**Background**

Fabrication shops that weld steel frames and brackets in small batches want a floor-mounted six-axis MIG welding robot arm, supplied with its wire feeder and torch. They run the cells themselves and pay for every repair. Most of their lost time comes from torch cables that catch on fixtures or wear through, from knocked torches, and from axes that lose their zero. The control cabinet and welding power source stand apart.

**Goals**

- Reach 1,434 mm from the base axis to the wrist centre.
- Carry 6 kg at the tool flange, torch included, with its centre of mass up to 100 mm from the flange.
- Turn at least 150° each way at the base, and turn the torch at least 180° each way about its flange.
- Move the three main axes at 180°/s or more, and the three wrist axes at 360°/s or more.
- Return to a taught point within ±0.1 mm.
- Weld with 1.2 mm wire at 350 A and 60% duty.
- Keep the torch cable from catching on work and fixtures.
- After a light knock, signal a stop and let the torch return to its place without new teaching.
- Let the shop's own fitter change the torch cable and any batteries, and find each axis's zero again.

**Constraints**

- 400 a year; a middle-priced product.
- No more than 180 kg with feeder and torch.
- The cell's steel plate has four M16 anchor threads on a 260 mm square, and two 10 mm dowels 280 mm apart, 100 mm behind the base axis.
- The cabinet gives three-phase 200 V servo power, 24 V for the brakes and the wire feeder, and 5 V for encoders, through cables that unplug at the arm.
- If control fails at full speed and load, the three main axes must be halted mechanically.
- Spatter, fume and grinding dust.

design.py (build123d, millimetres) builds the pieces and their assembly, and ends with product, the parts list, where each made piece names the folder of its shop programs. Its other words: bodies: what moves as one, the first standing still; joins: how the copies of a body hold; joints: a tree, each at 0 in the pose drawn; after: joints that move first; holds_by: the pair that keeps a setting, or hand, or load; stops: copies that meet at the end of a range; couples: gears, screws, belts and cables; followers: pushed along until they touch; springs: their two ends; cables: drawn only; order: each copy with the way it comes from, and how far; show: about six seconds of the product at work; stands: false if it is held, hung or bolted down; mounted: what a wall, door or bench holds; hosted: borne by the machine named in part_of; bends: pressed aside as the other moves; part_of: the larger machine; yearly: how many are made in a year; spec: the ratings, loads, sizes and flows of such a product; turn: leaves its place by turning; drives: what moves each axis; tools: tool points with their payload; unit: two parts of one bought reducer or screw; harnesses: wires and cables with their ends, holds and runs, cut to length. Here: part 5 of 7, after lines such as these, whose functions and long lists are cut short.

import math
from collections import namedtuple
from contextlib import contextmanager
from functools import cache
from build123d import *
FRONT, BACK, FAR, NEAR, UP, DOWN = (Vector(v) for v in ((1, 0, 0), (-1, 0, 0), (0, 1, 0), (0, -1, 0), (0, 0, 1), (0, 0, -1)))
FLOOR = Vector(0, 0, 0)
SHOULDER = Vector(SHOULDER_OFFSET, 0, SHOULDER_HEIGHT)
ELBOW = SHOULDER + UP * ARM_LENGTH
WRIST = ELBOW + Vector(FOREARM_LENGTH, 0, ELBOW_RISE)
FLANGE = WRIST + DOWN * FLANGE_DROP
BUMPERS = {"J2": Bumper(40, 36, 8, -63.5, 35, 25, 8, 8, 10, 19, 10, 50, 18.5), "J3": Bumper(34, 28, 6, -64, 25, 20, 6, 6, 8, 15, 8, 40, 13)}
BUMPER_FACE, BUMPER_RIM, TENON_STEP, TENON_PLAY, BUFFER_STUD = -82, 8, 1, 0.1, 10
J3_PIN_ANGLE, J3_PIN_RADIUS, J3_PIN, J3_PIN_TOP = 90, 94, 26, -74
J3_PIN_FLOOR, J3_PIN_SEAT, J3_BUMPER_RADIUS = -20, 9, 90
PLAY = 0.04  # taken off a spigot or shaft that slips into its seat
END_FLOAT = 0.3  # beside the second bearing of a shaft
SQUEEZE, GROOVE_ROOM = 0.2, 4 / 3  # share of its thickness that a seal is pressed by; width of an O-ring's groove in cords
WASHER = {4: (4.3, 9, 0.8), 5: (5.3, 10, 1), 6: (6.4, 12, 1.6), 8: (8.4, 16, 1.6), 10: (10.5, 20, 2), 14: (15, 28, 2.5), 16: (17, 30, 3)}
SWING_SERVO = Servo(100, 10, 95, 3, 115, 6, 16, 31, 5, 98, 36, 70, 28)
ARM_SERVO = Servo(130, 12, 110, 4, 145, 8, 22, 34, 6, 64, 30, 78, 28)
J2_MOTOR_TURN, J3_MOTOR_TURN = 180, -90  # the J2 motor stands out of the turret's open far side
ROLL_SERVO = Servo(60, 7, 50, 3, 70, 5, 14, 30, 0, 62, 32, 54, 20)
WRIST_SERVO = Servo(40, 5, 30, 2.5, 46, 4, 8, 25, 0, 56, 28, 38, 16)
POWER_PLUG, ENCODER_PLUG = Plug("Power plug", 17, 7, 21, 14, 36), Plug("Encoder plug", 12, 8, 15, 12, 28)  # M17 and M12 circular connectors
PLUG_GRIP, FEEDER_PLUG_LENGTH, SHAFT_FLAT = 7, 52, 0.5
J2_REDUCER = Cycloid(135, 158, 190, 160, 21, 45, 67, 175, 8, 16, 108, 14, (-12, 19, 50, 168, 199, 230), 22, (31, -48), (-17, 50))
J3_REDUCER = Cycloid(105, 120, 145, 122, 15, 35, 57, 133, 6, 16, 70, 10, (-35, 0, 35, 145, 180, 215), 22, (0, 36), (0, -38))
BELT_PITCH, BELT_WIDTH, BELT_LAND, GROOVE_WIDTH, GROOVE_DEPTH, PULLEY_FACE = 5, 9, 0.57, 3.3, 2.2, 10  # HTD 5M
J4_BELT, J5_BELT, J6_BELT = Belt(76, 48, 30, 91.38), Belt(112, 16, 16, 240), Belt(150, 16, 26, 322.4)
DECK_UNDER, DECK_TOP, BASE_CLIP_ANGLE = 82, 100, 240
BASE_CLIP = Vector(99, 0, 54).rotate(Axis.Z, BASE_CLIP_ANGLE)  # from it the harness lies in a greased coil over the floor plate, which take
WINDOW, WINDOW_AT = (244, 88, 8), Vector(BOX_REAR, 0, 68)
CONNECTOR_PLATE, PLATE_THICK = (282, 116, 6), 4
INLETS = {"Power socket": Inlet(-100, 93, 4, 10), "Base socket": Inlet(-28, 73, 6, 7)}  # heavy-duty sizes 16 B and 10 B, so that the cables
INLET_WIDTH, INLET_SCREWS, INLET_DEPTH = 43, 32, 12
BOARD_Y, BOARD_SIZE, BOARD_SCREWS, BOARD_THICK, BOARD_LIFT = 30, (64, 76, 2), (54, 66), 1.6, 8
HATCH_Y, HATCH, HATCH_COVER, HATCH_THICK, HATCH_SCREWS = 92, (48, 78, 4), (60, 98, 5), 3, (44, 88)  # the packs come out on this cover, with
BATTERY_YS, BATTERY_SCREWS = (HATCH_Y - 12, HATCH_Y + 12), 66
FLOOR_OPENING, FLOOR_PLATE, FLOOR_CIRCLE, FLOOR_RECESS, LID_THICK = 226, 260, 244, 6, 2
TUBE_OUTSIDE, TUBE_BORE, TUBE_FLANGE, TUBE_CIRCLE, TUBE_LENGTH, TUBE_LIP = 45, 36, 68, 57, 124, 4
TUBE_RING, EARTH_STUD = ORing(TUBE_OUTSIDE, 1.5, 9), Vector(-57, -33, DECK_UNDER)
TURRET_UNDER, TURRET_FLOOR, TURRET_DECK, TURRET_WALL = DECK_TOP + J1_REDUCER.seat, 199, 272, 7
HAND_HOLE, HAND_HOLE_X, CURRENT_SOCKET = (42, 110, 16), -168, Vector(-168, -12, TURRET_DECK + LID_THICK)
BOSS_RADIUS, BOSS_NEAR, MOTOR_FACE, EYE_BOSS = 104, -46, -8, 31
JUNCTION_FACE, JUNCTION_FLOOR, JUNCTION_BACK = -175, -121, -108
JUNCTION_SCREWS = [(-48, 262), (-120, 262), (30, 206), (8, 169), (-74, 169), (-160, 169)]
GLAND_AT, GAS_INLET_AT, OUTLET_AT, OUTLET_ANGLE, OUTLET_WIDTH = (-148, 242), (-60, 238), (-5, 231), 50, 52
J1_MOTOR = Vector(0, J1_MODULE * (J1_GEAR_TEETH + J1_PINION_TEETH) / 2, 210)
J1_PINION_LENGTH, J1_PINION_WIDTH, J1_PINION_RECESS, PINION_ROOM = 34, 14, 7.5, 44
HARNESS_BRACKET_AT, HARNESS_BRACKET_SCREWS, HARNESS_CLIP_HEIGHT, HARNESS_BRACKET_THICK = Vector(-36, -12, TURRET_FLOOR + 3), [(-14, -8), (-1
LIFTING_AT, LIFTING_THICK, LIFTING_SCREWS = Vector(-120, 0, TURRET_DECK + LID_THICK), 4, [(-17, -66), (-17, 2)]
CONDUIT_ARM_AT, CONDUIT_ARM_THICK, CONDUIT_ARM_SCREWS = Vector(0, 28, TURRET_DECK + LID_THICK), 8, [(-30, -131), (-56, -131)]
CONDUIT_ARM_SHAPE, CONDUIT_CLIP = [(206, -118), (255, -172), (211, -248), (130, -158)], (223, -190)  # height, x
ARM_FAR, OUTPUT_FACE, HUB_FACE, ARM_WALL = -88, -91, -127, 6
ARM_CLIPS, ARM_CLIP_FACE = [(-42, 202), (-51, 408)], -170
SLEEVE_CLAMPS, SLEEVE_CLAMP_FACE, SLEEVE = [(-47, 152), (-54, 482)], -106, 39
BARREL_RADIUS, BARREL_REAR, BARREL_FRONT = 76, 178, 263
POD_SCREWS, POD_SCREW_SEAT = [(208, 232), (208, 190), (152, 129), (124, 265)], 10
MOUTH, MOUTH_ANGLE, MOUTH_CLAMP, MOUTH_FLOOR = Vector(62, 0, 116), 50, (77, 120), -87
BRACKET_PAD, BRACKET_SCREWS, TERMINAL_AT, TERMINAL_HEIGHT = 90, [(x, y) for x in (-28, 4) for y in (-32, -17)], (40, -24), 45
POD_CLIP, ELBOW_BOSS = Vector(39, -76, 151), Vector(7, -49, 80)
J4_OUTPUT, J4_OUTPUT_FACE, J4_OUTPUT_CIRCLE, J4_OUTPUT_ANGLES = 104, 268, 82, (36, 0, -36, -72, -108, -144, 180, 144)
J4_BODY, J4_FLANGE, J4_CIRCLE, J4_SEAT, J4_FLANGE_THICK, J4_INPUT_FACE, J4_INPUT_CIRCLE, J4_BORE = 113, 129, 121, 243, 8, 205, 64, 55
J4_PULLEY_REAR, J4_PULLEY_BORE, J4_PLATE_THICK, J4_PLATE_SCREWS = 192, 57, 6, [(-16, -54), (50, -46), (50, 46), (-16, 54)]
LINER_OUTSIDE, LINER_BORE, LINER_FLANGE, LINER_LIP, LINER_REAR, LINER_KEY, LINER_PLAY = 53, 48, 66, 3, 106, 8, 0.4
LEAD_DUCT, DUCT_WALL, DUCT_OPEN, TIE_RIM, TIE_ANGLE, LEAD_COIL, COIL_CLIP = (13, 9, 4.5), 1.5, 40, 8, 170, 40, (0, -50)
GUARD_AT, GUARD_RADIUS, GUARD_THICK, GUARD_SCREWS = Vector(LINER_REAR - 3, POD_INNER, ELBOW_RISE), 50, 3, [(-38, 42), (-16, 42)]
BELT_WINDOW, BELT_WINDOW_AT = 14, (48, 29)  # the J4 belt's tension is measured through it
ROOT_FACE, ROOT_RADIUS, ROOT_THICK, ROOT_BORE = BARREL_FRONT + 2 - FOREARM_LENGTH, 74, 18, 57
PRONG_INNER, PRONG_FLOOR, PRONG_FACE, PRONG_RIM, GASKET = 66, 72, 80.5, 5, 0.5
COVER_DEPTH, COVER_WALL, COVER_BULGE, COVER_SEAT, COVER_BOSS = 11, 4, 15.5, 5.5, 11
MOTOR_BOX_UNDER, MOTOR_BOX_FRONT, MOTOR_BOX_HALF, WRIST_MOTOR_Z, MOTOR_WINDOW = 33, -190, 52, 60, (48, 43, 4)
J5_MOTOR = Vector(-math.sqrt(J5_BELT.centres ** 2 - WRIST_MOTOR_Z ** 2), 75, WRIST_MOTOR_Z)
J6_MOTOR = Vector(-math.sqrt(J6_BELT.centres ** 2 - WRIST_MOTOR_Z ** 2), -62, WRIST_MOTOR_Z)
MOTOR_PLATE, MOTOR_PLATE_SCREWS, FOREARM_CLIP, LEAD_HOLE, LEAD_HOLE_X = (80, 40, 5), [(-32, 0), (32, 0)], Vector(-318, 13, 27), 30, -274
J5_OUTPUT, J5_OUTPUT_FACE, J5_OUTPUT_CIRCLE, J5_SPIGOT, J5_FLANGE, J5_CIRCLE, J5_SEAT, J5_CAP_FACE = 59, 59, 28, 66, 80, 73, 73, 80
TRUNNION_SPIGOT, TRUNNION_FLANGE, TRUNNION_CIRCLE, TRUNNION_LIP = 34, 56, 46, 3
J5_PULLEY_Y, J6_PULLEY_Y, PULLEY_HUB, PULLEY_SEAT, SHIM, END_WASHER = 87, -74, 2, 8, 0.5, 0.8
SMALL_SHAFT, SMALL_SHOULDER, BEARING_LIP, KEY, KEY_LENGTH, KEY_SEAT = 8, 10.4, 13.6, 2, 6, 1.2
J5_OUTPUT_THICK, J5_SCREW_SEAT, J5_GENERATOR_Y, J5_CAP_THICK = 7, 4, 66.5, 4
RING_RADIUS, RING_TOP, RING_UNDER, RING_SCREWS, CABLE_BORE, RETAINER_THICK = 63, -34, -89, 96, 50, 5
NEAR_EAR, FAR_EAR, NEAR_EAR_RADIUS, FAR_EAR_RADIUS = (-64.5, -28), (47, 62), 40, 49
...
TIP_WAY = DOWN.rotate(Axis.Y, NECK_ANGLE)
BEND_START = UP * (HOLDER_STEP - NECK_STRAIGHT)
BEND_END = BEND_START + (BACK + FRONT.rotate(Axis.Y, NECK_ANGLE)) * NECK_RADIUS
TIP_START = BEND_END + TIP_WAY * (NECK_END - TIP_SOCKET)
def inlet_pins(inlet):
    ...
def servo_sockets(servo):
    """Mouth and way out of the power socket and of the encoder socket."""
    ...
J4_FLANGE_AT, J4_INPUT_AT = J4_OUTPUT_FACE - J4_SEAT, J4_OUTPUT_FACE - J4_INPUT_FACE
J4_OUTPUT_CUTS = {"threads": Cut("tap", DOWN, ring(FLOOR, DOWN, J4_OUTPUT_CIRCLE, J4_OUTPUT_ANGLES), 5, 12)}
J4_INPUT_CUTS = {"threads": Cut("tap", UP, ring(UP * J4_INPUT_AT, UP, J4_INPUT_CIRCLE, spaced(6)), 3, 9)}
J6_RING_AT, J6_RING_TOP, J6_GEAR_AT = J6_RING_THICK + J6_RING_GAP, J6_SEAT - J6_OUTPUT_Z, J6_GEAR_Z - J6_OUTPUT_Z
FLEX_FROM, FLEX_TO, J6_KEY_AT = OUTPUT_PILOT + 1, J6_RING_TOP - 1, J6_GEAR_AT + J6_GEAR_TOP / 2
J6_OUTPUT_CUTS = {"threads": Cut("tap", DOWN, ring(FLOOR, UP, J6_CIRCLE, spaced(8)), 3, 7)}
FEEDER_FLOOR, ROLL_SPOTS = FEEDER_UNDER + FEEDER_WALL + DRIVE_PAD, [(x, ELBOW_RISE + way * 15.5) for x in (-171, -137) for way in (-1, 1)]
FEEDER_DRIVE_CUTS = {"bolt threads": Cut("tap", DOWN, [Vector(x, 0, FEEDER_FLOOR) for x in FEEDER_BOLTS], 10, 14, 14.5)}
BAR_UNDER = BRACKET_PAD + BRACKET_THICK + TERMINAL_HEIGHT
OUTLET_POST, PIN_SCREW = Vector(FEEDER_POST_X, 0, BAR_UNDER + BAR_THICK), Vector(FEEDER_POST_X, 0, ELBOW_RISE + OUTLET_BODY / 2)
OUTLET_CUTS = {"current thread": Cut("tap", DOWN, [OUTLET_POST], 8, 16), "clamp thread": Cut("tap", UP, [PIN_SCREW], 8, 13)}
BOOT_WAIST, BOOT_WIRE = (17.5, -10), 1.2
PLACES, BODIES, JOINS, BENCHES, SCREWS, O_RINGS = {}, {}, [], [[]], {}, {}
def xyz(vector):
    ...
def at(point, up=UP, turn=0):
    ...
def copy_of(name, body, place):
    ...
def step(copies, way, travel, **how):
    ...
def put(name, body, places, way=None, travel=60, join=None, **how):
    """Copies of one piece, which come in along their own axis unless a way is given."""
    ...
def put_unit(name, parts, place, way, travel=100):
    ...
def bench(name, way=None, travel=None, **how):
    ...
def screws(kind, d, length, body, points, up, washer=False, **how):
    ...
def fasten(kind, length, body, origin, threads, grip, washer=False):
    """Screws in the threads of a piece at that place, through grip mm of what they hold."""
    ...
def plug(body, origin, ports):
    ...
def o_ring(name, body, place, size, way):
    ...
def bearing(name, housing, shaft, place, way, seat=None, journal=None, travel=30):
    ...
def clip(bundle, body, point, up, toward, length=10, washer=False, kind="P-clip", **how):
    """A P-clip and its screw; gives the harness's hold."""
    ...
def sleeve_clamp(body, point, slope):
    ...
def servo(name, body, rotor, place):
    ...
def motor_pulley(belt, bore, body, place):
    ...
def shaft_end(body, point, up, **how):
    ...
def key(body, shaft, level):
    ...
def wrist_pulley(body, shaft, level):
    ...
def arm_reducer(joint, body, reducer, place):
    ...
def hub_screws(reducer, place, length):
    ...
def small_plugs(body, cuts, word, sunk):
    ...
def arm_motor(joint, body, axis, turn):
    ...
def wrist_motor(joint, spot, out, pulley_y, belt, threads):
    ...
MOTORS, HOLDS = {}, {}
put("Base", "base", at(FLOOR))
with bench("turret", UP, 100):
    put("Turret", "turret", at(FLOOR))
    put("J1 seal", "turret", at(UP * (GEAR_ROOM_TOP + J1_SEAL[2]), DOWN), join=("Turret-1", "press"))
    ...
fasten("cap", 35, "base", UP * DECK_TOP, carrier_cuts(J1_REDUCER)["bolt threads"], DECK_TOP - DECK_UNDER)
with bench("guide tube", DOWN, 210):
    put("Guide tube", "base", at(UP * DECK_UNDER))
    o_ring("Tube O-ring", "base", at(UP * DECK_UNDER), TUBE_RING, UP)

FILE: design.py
fasten("cap", 12, "base", FLOOR, BASE_CUTS["tube threads"], TUBE_LIP)
plug("base", FLOOR, BASE_CUTS["grease port"])
HOLDS["base"] = clip(ARM_BUNDLE, "base", BASE_CLIP, DOWN, radial(BASE_CLIP_ANGLE), path=[[0, 0, -6], xyz(radial(BASE_CLIP_ANGLE) * -40), [0, 0, -60]])
MOTORS["J1"] = at(J1_MOTOR, UP, 180)
with bench("J1 motor", UP, 200):
    servo("Swing motor", "turret", "J1 rotor", MOTORS["J1"])
    PINION_PLACE = MOTORS["J1"] * Pos(DOWN * (J1_PINION_LENGTH + 5))
    put("J1 pinion", "J1 rotor", PINION_PLACE, DOWN)
    put("Pinion washer", "J1 rotor", at(point_of(PINION_PLACE, UP * J1_PINION_RECESS), DOWN))
    screws("cap", 6, 16, "J1 rotor", [point_of(PINION_PLACE, UP * (J1_PINION_RECESS - 1.5))], DOWN)
fasten("cap", 20, "turret", FLOOR, TURRET_CUTS["J1 motor threads"], SWING_SERVO.flange)
plug("turret", FLOOR, TURRET_CUTS["J1 grease vent"])
with bench("harness bracket", UP, 150):
    put("Harness bracket", "turret", at(HARNESS_BRACKET_AT))
    BRACKET_CLIP = HARNESS_BRACKET_AT + point_of(after_folding(HARNESS_BRACKET, 1), FRONT * HARNESS_CLIP_HEIGHT)
    HOLDS["bracket"] = clip(ARM_BUNDLE, "turret", BRACKET_CLIP, FRONT, FAR, 12)
    put("Nut M5", "turret", at(BRACKET_CLIP + BACK * HARNESS_BRACKET_THICK, BACK), travel=20)
fasten("cap", 10, "turret", FLOOR, TURRET_CUTS["bracket threads"], HARNESS_BRACKET_THICK)

# J2
put("Input seal", "turret", at(SHOULDER + FAR * (MOTOR_FACE - 5), NEAR), FAR, join=("Turret-1", "press"))
J2_PLACE = at(SHOULDER + FAR * OUTPUT_FACE, FAR)
arm_reducer("J2", "turret", J2_REDUCER, J2_PLACE)
fasten("painted cap", 40, "turret", FLOOR, TURRET_CUTS["J2 threads"], J2_REDUCER.seat - J2_REDUCER.front)
plug("turret", FLOOR, TURRET_CUTS["J2 grease vent"])
arm_motor("J2", "turret", SHOULDER, J2_MOTOR_TURN)
with bench("lower arm", NEAR, 120):
    put("Lower arm", "lower arm", at(SHOULDER))
    for joint, bumper in BUMPERS.items():
        blocks = [Pos(SHOULDER) * place for place in BUMPER_PLACES[joint]]
        put(f"{joint} stop block", "lower arm", blocks, FAR, 30)
        fasten("cap", bumper.screw_length, "lower arm", SHOULDER, LOWER_ARM_CUTS[f"{joint} stop threads"], bumper.sunk + stop_block(bumper)[-1] - bumper.seat)
        for place in blocks:
            put(f"{joint} buffer", "lower arm", place * at(UP * (bumper.level - BUMPER_FACE), FRONT), travel=BUFFER_STUD + 5)
hub_screws(J2_REDUCER, J2_PLACE, 55)
plug("lower arm", SHOULDER, LOWER_ARM_CUTS["J2 grease port"])

# J3 and J4
J3_PLACE, J4_CENTRE = at(ELBOW + FAR * OUTPUT_FACE, FAR), ELBOW + J4_LINE
J4_PLACE = at(J4_CENTRE + FRONT * J4_OUTPUT_FACE, BACK)
MOTORS["J4"] = at(J4_CENTRE + Vector(BARREL_REAR - J4_PLATE_THICK, J4_BELT.centres, 0), BACK, 90)
with bench("elbow", FAR, 120):
    put("Elbow housing", "elbow", at(ELBOW))
    put("Input seal", "elbow", at(ELBOW + FAR * (MOTOR_FACE - 5), NEAR), FAR, join=("Elbow housing-1", "press"))
    arm_reducer("J3", "elbow", J3_REDUCER, J3_PLACE)
    fasten("painted cap", 30, "elbow", ELBOW, ELBOW_CUTS["J3 threads"], J3_REDUCER.seat - J3_REDUCER.front)
    arm_motor("J3", "elbow", ELBOW, J3_MOTOR_TURN)
    plug("elbow", ELBOW, ELBOW_CUTS["grease port"])
    put("Stop pin", "elbow", at(ELBOW + J3_PIN_AT + FAR * J3_PIN_FLOOR, NEAR))
    fasten("painted cap", 60, "elbow", ELBOW, ELBOW_CUTS["stop pin thread"], J3_PIN_FLOOR - J3_PIN_TOP - J3_PIN_SEAT)
    with bench("J4 reducer", FRONT, 100):
        put_unit("J4 reducer", {"case": "elbow", "output": "forearm", "wave generator": "J4 input"}, J4_PLACE, UP)
        put("J4 pulley", "J4 input", J4_PLACE * Pos(UP * J4_INPUT_AT))
        fasten("cap", 20, "J4 input", J4_PLACE, J4_INPUT_CUTS["threads"], J4_PULLEY_WIDTH)
    fasten("cap", 16, "elbow", ELBOW, ELBOW_CUTS["J4 threads"], J4_FLANGE_THICK)
    put("J4 belt", "elbow", at(J4_CENTRE + FRONT * (J4_PULLEY_REAR + PULLEY_FACE / 2), FRONT), BACK, 30)
    with bench("J4 motor", BACK, 120):
        servo("Roll motor", "elbow", "J4 rotor", MOTORS["J4"])
        put("J4 motor plate", "elbow", at(J4_CENTRE + FRONT * BARREL_REAR, BACK), FRONT)
        fasten("cap", 12, "elbow", PLACES["J4 motor plate"][0], J4_PLATE.holes["motor threads"], ROLL_SERVO.flange)
        motor_pulley(J4_BELT, ROLL_SERVO.shaft, "J4 rotor", at(J4_CENTRE + Vector(J4_PULLEY_REAR, J4_BELT.centres, 0), FRONT, -90))
    fasten("cap", 20, "elbow", ELBOW, ELBOW_CUTS["plate threads"], J4_PLATE_THICK, washer=True)
    put("Window plug", "elbow", at(point_of(PLACES["J4 motor plate"][0], (*BELT_WINDOW_AT, J4_PLATE_THICK)), FRONT), BACK, 12, ("J4 motor plate-1", "snap"))

hub_screws(J3_REDUCER, J3_PLACE, 50)
plug("lower arm", SHOULDER, LOWER_ARM_CUTS["J3 grease port"])
put("Bore liner", "forearm", at(J4_CENTRE + FRONT * J4_OUTPUT_FACE, FRONT), travel=120)
put("Forearm", "forearm", at(WRIST), FRONT)
fasten("painted cap", 25, "forearm", J4_PLACE, J4_OUTPUT_CUTS["threads"], ROOT_THICK - 3)
small_plugs("forearm", FOREARM_CUTS, "plug", 0.5)
put("Grommet", "forearm", at(WRIST + (LEAD_HOLE_X, 0, MOTOR_BOX_UNDER)), DOWN, 20, ("Forearm-1", "snap"))

# J6, built into the wrist body from below
J6_PLACE, SHAFT_PLACE = at(WRIST + UP * J6_OUTPUT_Z), at(WRIST + APEX, DOWN, 90)
with bench("wrist", FRONT, 140):
    put("Wrist body", "wrist", at(WRIST))
    bearing("Bearing 685", "wrist", "J6 input", at(WRIST + APEX + NEAR * PILOT_AT, FAR), NEAR, "Wrist body-1", travel=50)
    with bench("pinion shaft", DOWN, 100):
        put("Pinion shaft", "J6 pinion", SHAFT_PLACE)
        bearing("Bearing 6800", "wrist", "J6 pinion", SHAFT_PLACE * Pos(UP * (SPACER_AT + SPACER_LENGTH)), UP, journal="Pinion shaft-1", travel=40)
        put("Bearing spacer", "wrist", SHAFT_PLACE * Pos(UP * SPACER_AT), UP)
        bearing("Bearing 698", "wrist", "J6 pinion", SHAFT_PLACE * Pos(UP * (MITRE_BACK + SHIM)), UP, journal="Pinion shaft-1")
        put("Shim", "J6 pinion", SHAFT_PLACE * Pos(UP * MITRE_BACK), UP, 20)
        key("J6 pinion", SHAFT_PLACE, MITRE_KEY)
    fasten("set", 8, "wrist", WRIST, WRIST_CUTS["spacer thread"], (UPPER_BEARING[1] - PLAY) / 2 + 8 - TRUNNION_SHOULDER)
    put("Mitre gear", "J6 pinion", SHAFT_PLACE, path=[[0, 0, 10], [0, -50, 0]])
    shaft_end("J6 pinion", point_of(SHAFT_PLACE, UP * MITRE_RECESS), UP, path=[[0, 0, 6], [0, -50, 0]])
    plug("wrist", WRIST, WRIST_CUTS["grease port"])
    small_plugs("wrist", WRIST_CUTS, "outlet", 1.5)
    put("Tube seal", "wrist", at(WRIST + UP * (J6_ROOM_TOP + TUBE_SEAL[2]), DOWN), join=("Wrist body-1", "press"))
    put("J6 reducer fixed ring", "wrist", J6_PLACE, DOWN)
    fasten("cap", 12, "wrist", WRIST, WRIST_CUTS["reducer threads"], J6_RING_THICK - FLANGE_SCREW_SEAT)
    with bench("J6 generator", DOWN, 70):
        put_unit("J6 reducer", {"wave generator": "J6 gear", "flexspline": "flange"}, J6_PLACE, UP)
        for housing, level, way in (("wrist", J6_GEAR_AT, UP), ("flange", OUTPUT_PILOT, DOWN)):
            bearing("Generator bearing", housing, "J6 gear", J6_PLACE * Pos(UP * (level - GENERATOR_BEARING[2])), way, journal="J6 reducer wave generator-1")
        key("J6 gear", J6_PLACE * Pos(FRONT * (GENERATOR_BEARING[0] - SMALL_SHAFT) / 2), J6_KEY_AT)
        put("J6 gear", "J6 gear", at(WRIST + UP * J6_GEAR_Z), join=("J6 reducer wave generator-1", "press"))
    with bench("flange", DOWN, 80):
        put("Tool flange", "flange", at(FLANGE))
        put("Wrist tube", "flange", at(WRIST), join=("Tool flange-1", "press"))
        bearing("J6 bearing", "wrist", "flange", at(WRIST + UP * J6_BEARING_Z), UP, travel=70)
        put("J6 reducer output ring", "flange", J6_PLACE)
        fasten("cap", 12, "flange", J6_PLACE, J6_OUTPUT_CUTS["threads"], FLANGE_HEIGHT - COLLAR_UNDER - FLANGE_SCREW_SEAT)
    with bench("retainer", DOWN, 60):
        put("Retainer", "wrist", at(WRIST + UP * J6_BEARING_Z, DOWN))
        put("Flange seal", "wrist", at(WRIST + UP * (J6_BEARING_Z - RETAINER_RECESS - FLANGE_SEAL[2] - END_FLOAT)), join=("Retainer-1", "press"))
        o_ring("Retainer O-ring", "wrist", at(WRIST + UP * RING_UNDER, DOWN), RETAINER_RING, UP)
    fasten("countersunk", 12, "wrist", WRIST, WRIST_CUTS["retainer threads"], RETAINER_THICK + RING_NIP)
    bearing("J5 bearing", "wrist", "forearm", at(WRIST + FAR * NEAR_EAR[0], FAR), NEAR, "Wrist body-1")

# J5, from the far side
J5_PLACE, J5_SHAFT_PLACE = at(WRIST + FAR * J5_OUTPUT_FACE, FAR), at(WRIST, FAR)
with bench("J5 input", FAR, 60):
    put("J5 input shaft", "J5 input", J5_SHAFT_PLACE)
    bearing("Bearing 688", "wrist", "J5 input", at(WRIST + FAR * J5_COLLAR, NEAR), NEAR, journal="J5 input shaft-1")
    key("J5 input", J5_SHAFT_PLACE, J5_KEYS[0])
put_unit("J5 reducer", {"case": "forearm", "output": "wrist"}, J5_PLACE, FAR)
fasten("cap", 10, "wrist", WRIST, WRIST_CUTS["output threads"], J5_OUTPUT_THICK - J5_SCREW_SEAT)
put("J5 reducer wave generator", "J5 input", J5_PLACE)
with bench("bearing cap", FAR, 40):
    put("Bearing cap", "forearm", at(WRIST + FAR * J5_CAP_FACE, FAR))
    bearing("Bearing 688", "forearm", "J5 input", at(WRIST + FAR * CAP_BEARING_Y, NEAR), NEAR, "Bearing cap-1")
    put("Wrist seal", "forearm", at(WRIST + FAR * (J5_CAP_FACE + CAP_TOP), NEAR), FAR, 20, ("Bearing cap-1", "press"))
fasten("cap", 16, "forearm", WRIST, FOREARM_CUTS["J5 threads"], J5_CAP_FACE + J5_CAP_THICK - J5_SEAT)
wrist_pulley("J5 input", J5_SHAFT_PLACE, J5_PULLEY_Y)

# The trunnion with the J6 input, from the near side
INPUT_PLACE = at(WRIST + APEX, NEAR)
with bench("trunnion", NEAR, 50):
    put("Trunnion", "forearm", INPUT_PLACE)
    put("Wrist seal", "forearm", INPUT_PLACE * at(UP * (INPUT_SHOULDER + SEAL_RING), DOWN), FAR, 30, ("Trunnion-1", "press"))
    bearing("Bearing 608", "forearm", "J6 input", INPUT_PLACE * Pos(UP * OUTER_BEARING_AT), FAR, "Trunnion-1")
    with bench("J6 input", FAR, 40):
        put("J6 input shaft", "J6 input", INPUT_PLACE)
        key("J6 input", INPUT_PLACE, MITRE_KEY)
        put("Mitre gear", "J6 input", INPUT_PLACE)
        put("Shim", "J6 input", INPUT_PLACE * Pos(UP * MITRE_BACK))  # the shims behind the mitre gears are chosen to set their backlash, with the wrist against the trunnion's shoulder
fasten("countersunk", 8, "forearm", WRIST, FOREARM_CUTS["trunnion threads"], TRUNNION_LIP)
put("Dowel 6x20", "forearm", at(WRIST + J5_PEG, FAR), NEAR, 30, ("Forearm-1", "press"))
wrist_pulley("J6 input", INPUT_PLACE, J6_PULLEY_AT)
wrist_motor("J5", J5_MOTOR, FAR, J5_PULLEY_Y, J5_BELT, FOREARM_CUTS["far plate threads"])

# Wire feeder
BRACKET_PLACE = at(ELBOW + UP * BRACKET_PAD, UP, 180)
put("Coil guard", "elbow", Pos(ELBOW) * GUARD_PLACE, UP, 130)
fasten("pan", 10, "elbow", Pos(ELBOW) * GUARD_PLACE, tapped(0, 5, GUARD_SCREWS), GUARD_THICK)
HOLDS["coil"] = clip(WRIST_BUNDLE, "elbow", point_of(PLACES["J4 motor plate"][0], (*COIL_CLIP, J4_PLATE_THICK)), BACK, DOWN, 8, washer=True)
LINER_END = at(J4_CENTRE + FRONT * (LINER_REAR + TIE_RIM / 2), FRONT)
HOLDS["liner"] = {"tie": "Bore liner-1", "at": xyz(point_of(LINER_END, radial(TIE_ANGLE) * (LINER_OUTSIDE + WRIST_BUNDLE) / 2)), "along": xyz(way_of(LINER_END, radial(TIE_ANGLE - 90)))}
HOLDS["pod"] = clip(WELDING_BUNDLE, "elbow", ELBOW + POD_CLIP, UP, radial(-25))
put("Feeder bracket", "elbow", BRACKET_PLACE, BACK, 150)
fasten("cap", 16, "elbow", ELBOW, ELBOW_CUTS["bracket threads"], BRACKET_THICK)
TERMINAL = ELBOW + Vector(*TERMINAL_AT, BAR_UNDER + BAR_THICK)
put("Terminal insulator", "elbow", at(TERMINAL + DOWN * (TERMINAL_HEIGHT + BAR_THICK)))
put("Insulating plate", "elbow", at(ELBOW + UP * SHELF_TOP))
with bench("feeder", UP, 100):
    step([*(copy_of(name, "elbow", at(ELBOW)) for name in ("Feeder case", "Feeder drive", "Drive pad", "Inlet bush", "Gas valve", "Outlet bush", "Feeder outlet")),
          *(copy_of("Feed roll", "elbow", at(ELBOW + p, NEAR)) for p in on_side(0, ROLL_SPOTS))], UP, 60)
    # The feeder comes whole: its valve is screwed to its case, and its rolls are geared and turn on their axles
    JOINS.extend([["Gas valve-1", "Feeder case-1", "press"], *([roll, "Feeder drive-1", "press"] for roll in BODIES["elbow"][-4:])])
    put("Current bar", "elbow", at(ELBOW + UP * BAR_UNDER), DOWN)
    POST_SCREW = fasten("cap", 16, "elbow", ELBOW, OUTLET_CUTS["current thread"], BAR_THICK, washer=True)
    put("Screw cap", "elbow", at(ELBOW + OUTLET_POST + DOWN * BAR_THICK, DOWN), travel=20, join=(POST_SCREW, "press"))
put("Insulating bush", "elbow", [at(ELBOW + (x, 0, SHELF_TOP - BRACKET_THICK)) for x in FEEDER_BOLTS], DOWN, 20)
fasten("cap", 30, "elbow", ELBOW, FEEDER_DRIVE_CUTS["bolt threads"], FEEDER_FLOOR - SHELF_TOP + BRACKET_THICK + BOLT_BUSH_LIP, washer=True)
for name, bundle, spot in zip(("feeder", "hose"), (8, 6), FEEDER_CLIPS):
    HOLDS[name] = clip(bundle, "elbow", ELBOW + Vector(*spot, SHELF_TOP - BRACKET_THICK), DOWN, NEAR if name == "feeder" else FAR, 8, washer=True)

# Clamps for the arm's harness
HOLDS["outlet"] = sleeve_clamp("turret", on_side(JUNCTION_FLOOR, [OUTLET_AT])[0], OUTLET_ANGLE)
HOLDS["lower"], HOLDS["upper"] = (sleeve_clamp("lower arm", SHOULDER + p, slope) for p, slope in zip(on_side(SLEEVE_CLAMP_FACE, SLEEVE_CLAMPS), (110, 100)))
HOLDS["mouth"] = sleeve_clamp("elbow", ELBOW + on_side(MOUTH_FLOOR, [MOUTH_CLAMP])[0], MOUTH_ANGLE + 10)
HOLDS["forearm"] = clip(WRIST_BUNDLE, "forearm", WRIST + FOREARM_CLIP, DOWN, NEAR)

# Round plugs of the arm's harness, and the ways in which their cables leave
for joint, body, exits in (("J1", "turret", (NEAR, NEAR)), ("J2", "turret", (NEAR, DOWN)), ("J3", "elbow", (FRONT, FRONT)), ("J4", "elbow", (NEAR, NEAR))):
    sockets = servo_sockets({"J1": SWING_SERVO, "J4": ROLL_SERVO}.get(joint, ARM_SERVO))
    for size, (mouth, out), way in zip((POWER_PLUG, ENCODER_PLUG), sockets, exits):
        put(size.name, body, Plane(point_of(MOTORS[joint], mouth), way, way_of(MOTORS[joint], out)).location, travel=PLUG_GRIP + 5)
ARM_HARNESS_AFTER = put("Feeder plug", "elbow", at(ELBOW + FEEDER_SOCKET, BACK))
# The J6 belt crosses the window to the J5 motor's sockets, so it goes on when they are plugged
J6_MOTOR_SCREW = wrist_motor("J6", J6_MOTOR, NEAR, J6_PULLEY_Y, J6_BELT, FOREARM_CUTS["near plate threads"])

# Connector plate
STUD_SCREW = fasten("pan", 8, "base", FLOOR, BASE_CUTS["stud thread"], 0, washer=True)  # the lead's ring lies under the washer, and lifts it by 0.8
PLATE_PLACE = at(WINDOW_AT, BACK)
BOARD_PLACE = at(WINDOW_AT + Vector(BOARD_LIFT, BOARD_Y, 0), FRONT)
with bench("connector plate", BACK, 60):
    put("Connector plate", "base", PLATE_PLACE)
    for name, inlet in INLETS.items():
        put(name, "base", PLATE_PLACE * Pos(inlet.y, 0, PLATE_THICK))
    fasten("pan", 8, "base", PLATE_PLACE, REAR_PLATE.holes["socket threads"], 4)
    put("Board standoff", "base", [at(p, FRONT) for p in spots(WINDOW_AT, BACK, BOARD_HOLES)])
    screws("pan", 3, 8, "base", spots(WINDOW_AT + BACK * PLATE_THICK, BACK, BOARD_HOLES), BACK)
    put("Encoder board", "base", BOARD_PLACE)
    screws("pan", 3, 5, "base", spots(WINDOW_AT + FRONT * (BOARD_LIFT + BOARD_THICK), BACK, BOARD_HOLES), FRONT)
fasten("pan", 12, "base", FLOOR, BASE_CUTS["plate threads"], PLATE_THICK)
with bench("battery cover", BACK, 40):
    put("Battery cover", "base", PLATE_PLACE * Pos(UP * PLATE_THICK))
    put("Battery", "base", [at(WINDOW_AT + (-PLATE_THICK, y, 0), FRONT) for y in BATTERY_YS])
    screws("pan", 3, 5, "base", spots(WINDOW_AT + FRONT * (2 - PLATE_THICK), BACK, BATTERY_HOLES), FRONT)
fasten("pan", 6, "base", PLATE_PLACE, REAR_PLATE.holes["hatch threads"], HATCH_THICK)

# The welding lead and the gas hose are laid while all covers are off. They are threaded through the gland; the hose goes on its barb, and then the lead
# into its socket, each while its cover is held off
HOLDS["arm low"], HOLDS["arm high"] = (clip(WELDING_BUNDLE, "lower arm", SHOULDER + p, NEAR, BACK, 12) for p in on_side(ARM_CLIP_FACE, ARM_CLIPS))
TERMINAL_SCREW = screws("cap", 8, 16, "elbow", [TERMINAL], UP, washer=True)  # the lug lies under the washer, and lifts it by 3
put("Terminal boot", "elbow", at(TERMINAL, UP, 90), travel=20, join=(TERMINAL_SCREW, "press"))

# Covers
put("Floor plate", "base", at(UP * FLOOR_RECESS, DOWN))
fasten("pan", 12, "base", FLOOR, BASE_CUTS["floor threads"], LID_THICK)
fasten("cap", 12, "base", FLOOR, Cut("tap", UP, BASE_CUTS["earth seat"].points, 6, 0), 0, washer=True)
for name, out in (("near", NEAR), ("far", FAR)):
    put("Cover gasket", "forearm", at(WRIST + out * (PRONG_FACE + GASKET / 2) + FAR * GASKET / 2, NEAR), out)
    put(f"{name.capitalize()} cover", "forearm", at(WRIST + out * (PRONG_FACE + GASKET * (1 - SQUEEZE)), out))
    fasten("painted cap", 12, "forearm", WRIST, FOREARM_CUTS[f"{name} cover threads"], COVER_SEAT + GASKET * (1 - SQUEEZE))
put("Elbow cover", "elbow", at(ELBOW), NEAR)
fasten("painted cap", 20, "elbow", ELBOW, ELBOW_CUTS["pod threads"], POD_SCREW_SEAT)
GLAND, GAS_INLET = on_side(JUNCTION_FACE - LID_THICK, [GLAND_AT, GAS_INLET_AT])
with bench("junction cover", NEAR, 60):
    put("Junction cover", "turret", at(FAR * JUNCTION_FACE, NEAR))
    for name, spot in (("Gland", GLAND), ("Gas inlet", GAS_INLET)):
        put(name, "turret", at(spot, NEAR))
        put(f"{name} nut", "turret", at(spot + FAR * LID_THICK, FAR))
screws("pan", 5, 12, "turret", on_side(JUNCTION_FACE - LID_THICK, JUNCTION_SCREWS[1:]), NEAR)
HOLDS["cover"] = clip(WELDING_BUNDLE, "turret", on_side(JUNCTION_FACE - LID_THICK, JUNCTION_SCREWS)[0], NEAR, UP, 12, kind="Black P-clip")
with bench("turret cover", UP, 40):
    put("Turret cover", "turret", at(UP * TURRET_DECK))
    put("Current socket", "turret", at(CURRENT_SOCKET))
    put("Current socket nut", "turret", at(CURRENT_SOCKET + DOWN * LID_THICK, DOWN))
fasten("pan", 12, "turret", FLOOR, TURRET_CUTS["deck threads"], LID_THICK)
put("Lifting plate", "turret", at(LIFTING_AT))
fasten("cap", 16, "turret", FLOOR, TURRET_CUTS["lifting threads"], LID_THICK + LIFTING_THICK)
put("Conduit arm", "turret", CONDUIT_ARM_PLACE)
fasten("cap", 20, "turret", FLOOR, TURRET_CUTS["conduit arm threads"], LID_THICK + CONDUIT_ARM_THICK)
HOLDS["conduit"] = clip(ARM_BUNDLE, "turret", point_of(CONDUIT_ARM_PLACE * after_folding(CONDUIT_ARM, 1), (*CONDUIT_CLIP, CONDUIT_ARM_THICK)), FAR, Vector(0.8, 0, 0.6), 8)
put("Power pin", "elbow", at(ELBOW + FEEDER_OUTLET, FRONT), travel=40)
fasten("set", 10, "elbow", ELBOW, OUTLET_CUTS["clamp thread"], -PLAY / 2)

# Torch
TORCH, TIP_PLACE = at(FLANGE), at(FLANGE + TIP_START, TIP_WAY)
put("Dowel 6x12", "flange", at(FLANGE + TOOL_DOWEL + UP * 6, DOWN), join=("Tool flange-1", "press"))
put("Insulator", "flange", TORCH, DOWN)
fasten("cap", 10, "flange", FLANGE, TOOL_FLANGE_CUTS["tool threads"], INSULATOR_THICK - INSULATOR_SEAT)
with bench("torch holder", DOWN, 60):
    put("Torch post", "flange", TORCH)
    put("Ceramic pin", "flange", at(FLANGE + BODY_PIN_AT, FRONT), join=("Torch post-1", "press"))
    put("Torch ring", "flange", TORCH)
    fasten("cap", 16, "flange", FLANGE, POST_CUTS["ring threads"], TORCH_RING_THICK - RING_SEAT)
    put("Dowel 4x10", "flange", [at(FLANGE + p + DOWN * 5) for p in RING_DOWELS], join=("Torch ring-1", "press"))
fasten("bright cap", 20, "flange", FLANGE, INSULATOR_CUTS["ring threads"], TORCH_RING_THICK)
SWITCH_PLACE, BLOCK_PLACE = at(FLANGE + SENSOR_CASE_CUTS["switch hole"].points[0], radial(SWITCH_ANGLE)), at(FLANGE + Vector(BODY_FLAT, 0, BLOCK_Z), FRONT)
LUG_PLACE = at(FLANGE + Vector(0, HOLDER_FLAT, LUG_Z), FAR, LUG_LEAN - 90)

with bench("torch", path=[[8, 0, 0], [0, 0, -8], [100, 0, 0]]):
    put("Sensor case", "flange", TORCH)
    put("Sensor ball", "flange", [at(p) for p in ring(FLANGE + UP * PIVOT, UP, BALL_CIRCLE, spaced(BALL_COUNT))], join=("Sensor case-1", "press"))
    put("Sensor shaft", "torch neck", TORCH, travel=100)
    with bench("boot", DOWN, 60):
        put("Boot", "torch neck", at(FLANGE + UP * SENSOR_NECK), join=("Neck holder-1", "press"))
        put("Boot ring", "torch neck", at(FLANGE + UP * (SENSOR_NECK + BOOT_WAIST[1] - 0.4)), in_place="opened")
        put("Boot band", "torch neck", at(FLANGE + UP * (HOLDER_COLLAR + 0.5)), DOWN, 20, join=("Boot-1", "clamp"))
    with bench("neck holder", DOWN, 60):  # pressed on while the case is open, and an anvil backs the shaft's disc
        put("Neck holder", "torch neck", TORCH, join=("Sensor shaft-1", "press"))
        for length, z, shaft in ((5, SHAFT_PIN_Z, SENSOR_SHAFT), (10, NECK_PIN_Z, NECK)):
            put(f"Dowel 3x{length}", "torch neck", at(FLANGE + Vector(0, shaft / 2 - NECK_KEYWAY + 0.2, z), FAR), travel=20, join=("Neck holder-1", "press"))
    with bench("plunger", UP, 60):
        put("Sensor plunger", "plunger", TORCH)
        o_ring("Stub O-ring", "plunger", TORCH, STEM_RING, UP)
        o_ring("Nose O-ring", "plunger", TORCH, NOSE_RING, DOWN)
    put("Sensor spring", "flange", at(FLANGE + UP * SPRING_UNDER), travel=70)
    put("Torch body", "flange", TORCH, travel=80)
    put("Body sleeve", "flange", TORCH, travel=80, join=("Torch body-1", "press"))
    for angle in SENSOR_SCREW_ANGLES:
        fasten("bright countersunk", 10, "flange", FLANGE, TORCH_BODY_CUTS[f"thread at {angle}"], (SENSOR_FLATS - SENSOR_BORE) / 2)
    step([copy_of("Collision switch", "flange", SWITCH_PLACE), copy_of("Switch pin", "switch pin", SWITCH_PLACE)], radial(SWITCH_ANGLE), 30)
    with bench("jumper", path=[[0, 0.4, 0], [60, 0, 0]]):  # brazed and crimped here, away from the seals
        put("Jumper block", "flange", BLOCK_PLACE)
        JUMPER_LUG = put("Jumper lug", "torch neck", LUG_PLACE)
    fasten("bright cap", 16, "flange", FLANGE, TORCH_BODY_CUTS["block threads"], BLOCK_TOP - JUMPER_BLOCK_SEAT)
    fasten("bright cap", 12, "torch neck", FLANGE, NECK_HOLDER_CUTS["lug thread"], LUG_THICK, washer=True)
    put("Block cover", "flange", BLOCK_PLACE * Pos(UP * BLOCK_TOP))
    fasten("pan", 6, "flange", BLOCK_PLACE, JUMPER_BLOCK_CUTS["cover threads"], LID_THICK)
    o_ring("Neck O-ring", "torch neck", TORCH, NECK_RING, DOWN)
    with bench("neck", DOWN, 40):
        put("Swan neck", "torch neck", TORCH, join=("Neck holder-1", "clamp"))
        put("Tip holder", "torch neck", TIP_PLACE, join=("Swan neck-1", "solder"))  # silver-brazed with a flame
        put("Neck sleeve", "torch neck", TORCH, along="Swan neck-1")
        put("Collar sleeve", "torch neck", TIP_PLACE, travel=80, join=("Tip holder-1", "press"))
        put("Contact tip", "torch neck", TIP_PLACE * Pos(UP * TIP_HOLDER_END))
        put("Nozzle bush", "torch neck", TIP_PLACE, travel=80)
        put("Nozzle", "torch neck", TIP_PLACE, travel=80)
    fasten("bright cap", 16, "torch neck", FLANGE, NECK_HOLDER_CUTS["pinch threads"], -PINCH_SEAT - SLIT / 2)
    fasten("bright set", 8, "torch neck", FLANGE, NECK_HOLDER_CUTS["set screw"], 0)
    put("Clamp sleeve", "flange", TORCH, travel=80, join=("Torch body-1", "clamp"))
    step([copy_of(name, "flange", TORCH) for name in ("Cable nut", "Cable end")], UP, 30)
put("Clamp cap", "flange", TORCH, FRONT, join=("Clamp sleeve-1", "clamp"))
fasten("bright cap", 20, "flange", FLANGE, POST_CUTS["cap threads"], CLAMP_SEAT + CLAMP_GAP / 2)

# Anchors
for out in (NEAR, FAR):
    for name, lift in (("Washer M16", 0), ("Anchor screw", WASHER[16][2])):
        put(name, "base", [at(p + UP * lift) for p in BASE_CUTS["anchor seats"].points if p.dot(out) > 0], path=[[0, 0, 55], xyz(out * 150)])


# ---------------------------------------------------------------- wiring

# Each screen's drain wire has a pin at both ends. The board joins them, and earths them by its pillars and by a wire to the cabinet
ENCODER_NETS = {n: ["+5V", "GND", f"D{n}P", f"D{n}N", "BAT_A" if n <= 3 else "BAT_B", "GND", "SCREEN"] for n in range(1, 7)}
ENCODER_PINS = len(ENCODER_NETS[1])
BOARD_PINS = {"J1": ["5V_IN", "GND", *(net for nets in ENCODER_NETS.values() for net in nets[2:4]), *["SCREEN"] * 4],
              **{ref: [*(net for n in group for net in ENCODER_NETS[n]), "SCREEN"] for ref, group in (("J2", (1, 2, 3)), ("J3", (4, 5, 6)))},
              "J4": ["PACK_A", "GND"], "J5": ["PACK_B", "GND"]}
Axle = namedtuple("Axle", "motor number servo gauge amps brake_gauge brake_amps")
AXLES = {1: Axle("Swing motor", 1, SWING_SERVO, 16, 5, 24, 0.6), 2: Axle("Arm motor", 1, ARM_SERVO, 16, 6, 24, 0.8), 3: Axle("Arm motor", 2, ARM_SERVO, 16, 6, 24, 0.8),
         4: Axle("Roll motor", 1, ROLL_SERVO, 22, 1.6, 26, 0.3), 5: Axle("Wrist motor", 1, WRIST_SERVO, 24, 0.9, 26, 0.25), 6: Axle("Wrist motor", 2, WRIST_SERVO, 24, 0.9, 26, 0.25)}
FEEDER_WIRES = [("FEED+", 18, "red", 3.3), ("FEED-", 18, "black", 3.3), ("VALVE+", 26, "orange", 0.2), ("VALVE-", 26, "grey", 0.2), ("TACHO+", 26, "brown", 0.05),
                ("TACHO-", 26, "blue", 0.05), ("TACHO", 26, "white", 0.01), ("SHOCK+", 26, "yellow", 0.02), ("SHOCK-", 26, "violet", 0.02)]
WELDING_AMPS = 271  # the steady current that heats as 350 A at 60% duty does


def end(on, by, point, out, **more):
    return {"on": on, "by": by, "at": xyz(point), "out": xyz(out), **{word: xyz(value) if isinstance(value, Vector) else value for word, value in more.items()}}


def fork(point, along):
    return {"at": xyz(point), "along": xyz(along)}


def run(start, length, stop, *points, about=FLOOR, cover=None):
    return {"via": [start, length, *(xyz(about + p) for p in points), stop], **({"cover": cover} if cover else {})}


def coil(place, angles, radii, levels):
    """Points between the two ends of a coil round the z of that place, eight to a turn."""
    count = round(abs(angles[1] - angles[0]) / 45)
    rows = ([start + (stop - start) * k / count for start, stop in (angles, radii, levels)] for k in range(1, count))
    return [point_of(place, (*polar(radius, angle), level)) for angle, radius, level in rows]


def held(*names):
    return {name: HOLDS[name] for name in names}


def socket_end(name):
    place = PLACES[name][0] * Pos(DOWN * INLET_DEPTH)
    return end(f"{name}-1", "ferrule", place.position, FRONT, keyed="shell size", pins={str(k + 1): xyz(point_of(place, p)) for k, p in enumerate(inlet_pins(INLETS[name]))})


def motor_ends(n):
    axle, place, ends = AXLES[n], MOTORS[f"J{n}"], {}
    kinds = (("motor", "brake", POWER_PLUG, "Micro-Fit 2x3"), ("encoder", "encoder", ENCODER_PLUG, "JST PH 7"))
    for (name, part, size, small), (mouth, out) in zip(kinds, servo_sockets(axle.servo)):
        if axle.servo is WRIST_SERVO:
            words = end(f"{axle.motor} encoder-{axle.number}", small, point_of(place, mouth), way_of(place, out), row=way_of(place, FAR), fitted_in_place=True,
                        after=J6_MOTOR_SCREW if n == 6 else ARM_HARNESS_AFTER)
        else:
            angled = PLACES[size.name][n - 1]
            words = end(f"{axle.motor} {part}-{axle.number}", f"M{size.thread} {size.pins}", point_of(angled, (size.reach, 0, size.height)), way_of(angled, FRONT), drawn=f"{size.name}-{n}")
        ends[f"{name} {n}"] = {**words, "keyed": "lead length and label"}
    return ends


def board_pin(n, k):
    return f"J{2 + (n > 3)}", str(ENCODER_PINS * ((n - 1) % 3) + k)


def motor_wires(n):
    axle = AXLES[n]
    cores = [*((net, axle.gauge, colour + " 600 V", axle.amps) for net, colour in zip("UVW", ("red", "white", "black"))), ("PE", axle.gauge, "green-yellow", 0),
             ("BRAKE+", axle.brake_gauge, "brown", axle.brake_amps), ("BRAKE-", axle.brake_gauge, "blue", axle.brake_amps)]
    return [[f"M{n}_{net}", f"power.{6 * (n - 1) + k}", f"motor {n}.{k}", f"AWG{gauge} PTFE {colour}", amps] for k, (net, gauge, colour, amps) in enumerate(cores, 1)]


SIGNAL_CABLE, CORE_COLOURS = {"kind": "6x0.08 screened twisted robot cable with drain wire", "d": 2.8}, ("red", "black", "blue", "white", "orange", "grey", "green")
ENCODER_CABLE, SUPPLY_CORE = {"kind": "4x0.08 + 2x0.2 screened twisted robot cable with drain wire", "d": 3.1}, "0.2 mm2"  # its red and black pair carries the 5 V


def data_cable(first, drain):
    """Three RS-485 pairs from the signal socket to the board."""
    pins = (*range(first, first + 6), drain)
    return {**SIGNAL_CABLE, "from": "signal", "to": "J1", "cores": [[BOARD_PINS["J1"][k - 1], str(k), str(k), colour, 0.02] for k, colour in zip(pins, CORE_COLOURS)]}


def encoder_cable(n):
    colours = [*(f"{colour} {SUPPLY_CORE}" for colour in CORE_COLOURS[:2]), *CORE_COLOURS[2:]]
    cores = zip(ENCODER_NETS[n], colours, (0.11, 0.11, 0.02, 0.02, 0.001, 0.001, 0))
    return {**ENCODER_CABLE, "from": board_pin(n, 1)[0], "to": f"encoder {n}",
            "cores": [[net, board_pin(n, k)[1], str(k), colour, amps] for k, (net, colour, amps) in enumerate(cores, 1)]}


ARM_HARNESS = {
    "name": "Arm", "after": ARM_HARNESS_AFTER,
    "ends": {"power": socket_end("Power socket"), "signal": socket_end("Base socket"), **{ref: {"board": "Encoder board-1", "ref": ref, "keyed": "colour and label"} for ref in ("J1", "J2", "J3")},
             **{name: words for n in AXLES for name, words in motor_ends(n).items()},
             "feeder plug": end("Feeder case-1", "M17 9", ELBOW + FEEDER_SOCKET + BACK * FEEDER_PLUG_LENGTH, BACK, drawn="Feeder plug-1")},
    "holds": {**held("base", "bracket", "outlet", "lower", "upper", "mouth", "coil", "liner", "forearm", "feeder"),
              "box fork": fork((-175, -10, 55), FRONT), "turret fork": fork(Vector(HOLDS["bracket"]["at"]) + UP * 20, UP),
              "pod fork": fork(ELBOW + (122, -62, 172), FAR), "wrist fork": fork(WRIST + (LEAD_HOLE_X, 0, 48), UP)},
    "runs": [
        run("power", 175, "box fork"), run("signal", 135, "box fork"), run("J1", 135, "box fork"), run("J2", 145, "box fork"), run("J3", 135, "box fork"),
        run("box fork", 150, "base", cover="ties"),
        run("base", 1375, "bracket", *coil(at(FLOOR), (BASE_CLIP_ANGLE, BASE_CLIP_ANGLE + 630), (110, 74), (42, 20)), (-72, 5, 26), (-44, -20, 36), (-12, -14, 62), (0, 0, 110), (0, 0, 190), cover="braid"),
        run("bracket", 20, "turret fork"),
        run("turret fork", 130, "motor 1", (-45, 15, 325), cover="sleeve"), run("turret fork", 140, "encoder 1", (-35, 15, 345), cover="sleeve"),
        run("turret fork", 180, "motor 2", (-15, 4, 350), (20, 15, 415), cover="sleeve"),
        run("turret fork", 205, "encoder 2", (0, 10, 335), (50, 28, 360), (68, 80, 380), cover="sleeve"),
        run("turret fork", 375, "outlet", (-55, 0, 322), (-88, -10, 285), (-95, -45, 235), (-98, -105, 218), (-75, -143, 198), (-35, -145, 198), cover="ties"),
        run("outlet", 470, "lower", (54, -158, 283), (120, -164, 336), (152, -166, 397), (150, -164, 458), (128, -158, 519), cover="grey sleeve 38"),
        run("lower", 350, "upper", (-68, -122, 240), (-75, -122, 320), (-62, -124, 410), about=SHOULDER, cover="ties"),
        run("upper", 362, "mouth", (-62, -156, -80), (-66, -172, -22), (-48, -158, 38), (0, -128, 78), about=ELBOW, cover="grey sleeve 38"),
        run("mouth", 100, "pod fork", (104, -102, 157), about=ELBOW),
        run("pod fork", 215, "motor 3", (108, -30, 150), (100, 0, 138), (75, 45, 118), about=ELBOW, cover="sleeve"),
        run("pod fork", 260, "encoder 3", (110, -30, 148), (100, 0, 132), (85, 55, 100), (55, 95, 72), about=ELBOW, cover="sleeve"),
        run("pod fork", 160, "motor 4", (115, -30, 152), (104, 0, 142), about=ELBOW, cover="sleeve"), run("pod fork", 170, "encoder 4", (108, -32, 154), (86, 0, 146), about=ELBOW, cover="sleeve"),
        run("pod fork", 334, "feeder", (105, -42, 158), (70, -50, 142), (-40, -52, 140), about=ELBOW, cover="sleeve 7"),
        run("feeder", 510, "feeder plug", (-305, -42, 122), (-432, -33, 95), (-473, -33, 145), (-452, -33, 204), about=ELBOW, cover="sleeve 7"),
        run("pod fork", 150, "coil", (134, -44, 165), (160, -44, 178), (167, -42, 210), (167, -26, 232), about=ELBOW, cover="braid"),
        run("coil", 700, "liner", *coil(LINER_END, (90, TIE_ANGLE - 3 * 360), (LEAD_COIL, LEAD_COIL), (54, 0)), cover="braid"),
        run("liner", 245, "forearm", (114, -12, 229), (127, -2, 227), (150, 0, 219.5), (220, 0, 219.5), (284, 0, 219.5), about=ELBOW, cover="braid"),
        run("forearm", 68, "wrist fork", (-282, 0, 22), about=WRIST, cover="braid"),
        run("wrist fork", 100, "motor 5", (-270, -25, 68), (-250, -48, 64), about=WRIST), run("wrist fork", 92, "encoder 5", (-270, -22, 62), (-255, -44, 58), about=WRIST),
        run("wrist fork", 100, "motor 6", (-280, 30, 66), (-298, 58, 62), about=WRIST), run("wrist fork", 120, "encoder 6", (-282, 28, 72), (-305, 62, 72), about=WRIST),
    ],
    "wires": [*(wire for n in AXLES for wire in motor_wires(n)),
              *([BOARD_PINS["J1"][k - 1], f"signal.{k}", f"J1.{k}", f"AWG22 PTFE {colour}", 0.7] for k, colour in enumerate(("red", "black"), 1)),
              ["SCREEN", "signal.17", "J1.17", "AWG22 PTFE green", 0],
              *([net, f"signal.{18 + k}", f"feeder plug.{k}", f"AWG{gauge} PTFE {colour}", amps] for k, (net, gauge, colour, amps) in enumerate(FEEDER_WIRES[:2], 1))],
    "cables": [*(encoder_cable(n) for n in AXLES), data_cable(3, 15), data_cable(9, 16),
               {"kind": "7x0.14 robot cable", "d": 3, "from": "signal", "to": "feeder plug",
                "cores": [[net, str(18 + k), str(k), colour, amps] for k, (net, _, colour, amps) in enumerate(FEEDER_WIRES[2:], 3)]}],
}


def battery_leads(number, ref, length):
    """A pack's own lead plugs into a tail from the board, which is long enough to follow it out of the hatch."""
    pack, names = WINDOW_AT + FAR * BATTERY_YS[number - 1], (f"Battery {number}", f"Battery tail {number}")
    fixed = (end(f"Battery-{number}", "lead", pack + (17 - PLATE_THICK, 0, 20), FRONT, row=FAR, pitch=2.5), {"board": "Encoder board-1", "ref": ref, "keyed": "either pack fits"})
    runs = (run("fixed", 32, "plug"), run("fixed", length, "plug", (70, -25, -10), (55, -8, -38), about=pack))
    return [{"name": name, "after": after, "runs": [way],
             "ends": {"fixed": start, "plug": {"by": "JST SM 2", "at": xyz(pack + (32, 0, -8)), "out": xyz(out), "mates": f"{other}.plug", "keyed": "either pack fits"}},
             "wires": [[net, f"fixed.{k}", f"plug.{k}", f"AWG26 {colour}", 0.001] for k, (net, colour) in enumerate(zip(BOARD_PINS[ref], ("red", "black")), 1)]}
            for name, other, start, way, out, after in zip(names, names[::-1], fixed, runs, (UP, DOWN), ("Battery-2", "Encoder board-1"))]


BATTERY_LEADS = [*battery_leads(1, "J4", 160), *battery_leads(2, "J5", 160)]

EARTH_LEAD = {
    "name": "Earth lead", "after": STUD_SCREW,
    "ends": {"socket": end("Power socket-1", "screw", point_of(PLACES["Power socket"][0], (0, -37, -INLET_DEPTH)), FRONT), "stud": end(STUD_SCREW, "ring M5", EARTH_STUD, radial(205), row=DOWN)},
    "runs": [run("socket", 275, "stud", (-215, -88, 62), (-150, -85, 70), (-105, -55, 74))],
    "wires": [["PE", "socket.1", "stud.1", "2.5 mm2 green-yellow", 0]],
}

# Both gas hoses lie against welding leads, and are of polyester elastomer, which bears 120 C
WELDING_HARNESS = {
    "name": "Welding", "after": TERMINAL_SCREW,
    "ends": {"socket": end("Current socket-1", "screw", CURRENT_SOCKET + DOWN * 22, DOWN, amps=400, mm2=70), "terminal": end(TERMINAL_SCREW, "ring M8", TERMINAL, FAR, row=UP),
             "gas in": end("Gas inlet-1", "fitting", GAS_INLET + FAR * 20, FAR), "valve": end("Gas valve-1", "fitting", ELBOW + FEEDER_GAS, BACK)},
    "holds": {"gland": {"by": "Gland-1", **fork(GLAND + NEAR * 12, FAR)}, **held("cover", "arm low", "arm high", "pod", "hose")},
    "runs": [
        run("socket", 210, "gland", (-163, -50, 214), (-147, -100, 230)), run("gas in", 165, "gland", (-85, -128, 238), (-125, -122, 242)),
        run("gland", 245, "cover", (-140, -255, 256), (-125, -270, 285), (-105, -220, 290), cover="sleeve"),
        run("cover", 515, "arm low", (90, -195, 308), (131, -200, 378), (147, -200, 464), (133, -195, 542), cover="sleeve"),
        run("arm low", 208, "arm high", cover="sleeve"),
        run("arm high", 535, "pod", (-123, -190, -102), (-162, -190, -30), (-115, -190, 38), (-35, -172, 94), (25, -140, 132), about=ELBOW, cover="sleeve"),
        run("pod", 226, "terminal", (80, -35, 160), (91, 15, 152), (66, 44, 149), (42, 20, 148), about=ELBOW),
        run("pod", 420, "hose", (70, -35, 166), (60, 15, 168), (15, 45, 152), (-60, 56, 134), (-140, 15, 135), about=ELBOW),
        run("hose", 425, "valve", (-310, -30, 120), (-410, -28, 98), (-445, -30, 134), (-402, -42, 170), about=ELBOW),
    ],
    "wires": [["WELD", "socket.1", "terminal.1", "60 mm2 silicone black", WELDING_AMPS]],
    "cables": [{"kind": "black TPE-E hose 6x4", "d": 6, "from": "gas in", "to": "valve"}],
}

# The torch cable is a wearing part, stranded to twist with J4 and J6. It is pushed in from the flange, power pin first; its union nut turns on its end.
TORCH_CABLE = {
    "name": "Torch cable",
    "ends": {"feeder": end("Power pin-1", "mould", ELBOW + FEEDER_OUTLET + FRONT * POWER_PIN_GRIP, FRONT), "torch": end("Cable end-1", "mould", FLANGE + UP * COVER_TOP, UP)},
    "runs": [run("feeder", 752, "torch", (-460, 0, -3), (-350, 0, -3), (-200, 0, 0), (-90, 0, 25), (-15, 0, -5), about=WRIST, cover="black spiral")],
    "wires": [*(["WELD", f"feeder.{k}", f"torch.{k}", "16 mm2 silicone black", round(WELDING_AMPS / 3)] for k in (1, 2, 3)),
              *([net, f"feeder.{k}", f"torch.{k}", f"AWG{gauge} PTFE {colour}", amps] for k, (net, gauge, colour, amps) in enumerate(FEEDER_WIRES[-2:], 4))],
    "cables": [{"kind": "black TPE-E hose 8x6 with the wire's liner", "d": 8, "from": "feeder", "to": "torch"}],
}


def switch_lead(name, ends, length, *points, about):
    first, last = ends
    return {"name": name, "ends": ends, "runs": [run(first, length, last, *points, about=about)],
            "cables": [{"kind": "2x0.14 black robot cable", "d": 3.5, "from": first, "to": last, "cores": [["SHOCK+", "1", "1", "brown", 0.02], ["SHOCK-", "2", "2", "blue", 0.02]]}]}


INLINE_PLUG = FLANGE + (-6, -CLAMP_HALF - 6, -108)
SWITCH_LEADS = [
    switch_lead("Feeder tail", {"cable": end("Power pin-1", "mould", ELBOW + FEEDER_OUTLET + (15, 0, 15), UP), "plug": end("Feeder case-1", "M8 3", ELBOW + FEEDER_SWITCH_SOCKET, FRONT)},
                215, (-8, -12, 255), (-10, -45, 262), (-5, -62, 210), about=ELBOW),
    switch_lead("Torch tail", {"cable": end("Cable end-1", "mould", FLANGE + (3, -21, COVER_UNDER), Vector(0, -0.3, -0.95)),
                               "plug": {"by": "JST SM 2", "body": "flange", "at": xyz(INLINE_PLUG), "out": xyz(UP), "mates": "Sensor lead.plug"}}, 41, about=FLANGE),
    switch_lead("Sensor lead", {"plug": {"by": "JST SM 2", "body": "flange", "at": xyz(INLINE_PLUG), "out": xyz(DOWN), "mates": "Torch tail.plug"},
                                "switch": end("Collision switch-1", "lead", point_of(SWITCH_PLACE, UP * SWITCH_TAIL), radial(SWITCH_ANGLE))}, 73, about=FLANGE),
]

CURRENT_JUMPER = {  # silver-brazed to the block and crimped in the lug
    "name": "Current jumper", "after": JUMPER_LUG,
    "ends": {"block": end("Jumper block-1", "solder", point_of(BLOCK_PLACE, (BLOCK_SIZE[0] / 2, 6, BLOCK_TOP - BLOCK_SIZE[2] / 2)), Vector(0.3, 0.45, -0.84), row=FRONT, pitch=9),
             "neck": end(JUMPER_LUG, "solder", point_of(LUG_PLACE, (LUG_LENGTH, 0, 4.5)), way_of(LUG_PLACE, FRONT), row=way_of(LUG_PLACE, FAR), pitch=9)},
    "runs": [run("block", 76, "neck", cover="bonded")],
    "wires": [["WELD", f"block.{k}", f"neck.{k}", "25 mm2 silicone black", WELDING_AMPS / 2] for k in (1, 2)],
}

# The steel spiral liner leads the welding wire from the cable's end to the contact tip, and bends when the sensor gives
NECK_LINER = {"d": WIRE_LINER, "finish": "steel", "through": [[body, xyz(FLANGE + point), xyz(way)] for body, point, way in (
    ("flange", UP * COVER_TOP, DOWN), ("plunger", UP * BODY_UNDER, DOWN), ("torch neck", UP * HOLDER_TOP, DOWN), ("torch neck", BEND_START, DOWN), ("torch neck", BEND_END, TIP_WAY),
    ("torch neck", TIP_START + TIP_WAY * (TIP_HOLDER_END - TIP_THREAD), TIP_WAY))]}

# The welding wire's conduit, from the clip that the drum's hose is coupled to, up behind the arm to the feeder. Its 1.8 m reach to every pose of J2 and J3;
# at rest the slack stands in one wide bow to the far rear
CONDUIT_START, CONDUIT_WAY = (Vector(HOLDS["conduit"][word]) for word in ("at", "along"))
WIRE_CONDUIT = {"d": 13, "finish": "black rubber", "through": [[body, xyz(point), xyz(way)] for body, point, way in (
    ("turret", CONDUIT_START + CONDUIT_WAY * 15, -CONDUIT_WAY), ("turret", (-265, 65, 625), (-0.6, 0.4, 0.7)), ("turret", (-380, 205, 760), (-0.4, 0.8, 0.5)),
    ("lower arm", (-475, 435, 915), (-0.3, 0.7, 0.7)), ("lower arm", (-560, 515, 1130), (-0.3, -0.25, 0.9)), ("lower arm", (-595, 390, 1270), (0, -0.9, 0.35)),
    ("elbow", ELBOW + (-710, 195, 220), (0.4, -0.9, -0.3)), ("elbow", ELBOW + (-585, 60, 170), (0.9, -0.45, -0.1)), ("elbow", ELBOW + FEEDER_INLET, FRONT))]}

if __name__ == "__main__":
    assembly = Compound(children=[
        *[place * part for part in [make_base()] for place in PLACES["Base"]],  # Base
        *[place * part for part in [make_turret()] for place in PLACES["Turret"]],  # Turret
        *[place * part for part in [make_lower_arm()] for place in PLACES["Lower arm"]],  # Lower arm
        *[place * part for part in [make_elbow_housing()] for place in PLACES["Elbow housing"]],  # Elbow housing
        *[place * part for part in [make_elbow_cover()] for place in PLACES["Elbow cover"]],  # Elbow cover
        *[place * part for part in [make_forearm()] for place in PLACES["Forearm"]],  # Forearm
        *[place * part for part in [make_near_cover()] for place in PLACES["Near cover"]],  # Near cover
        *[place * part for part in [make_far_cover()] for place in PLACES["Far cover"]],  # Far cover
        *[place * part for part in [make_wrist_body()] for place in PLACES["Wrist body"]],  # Wrist body
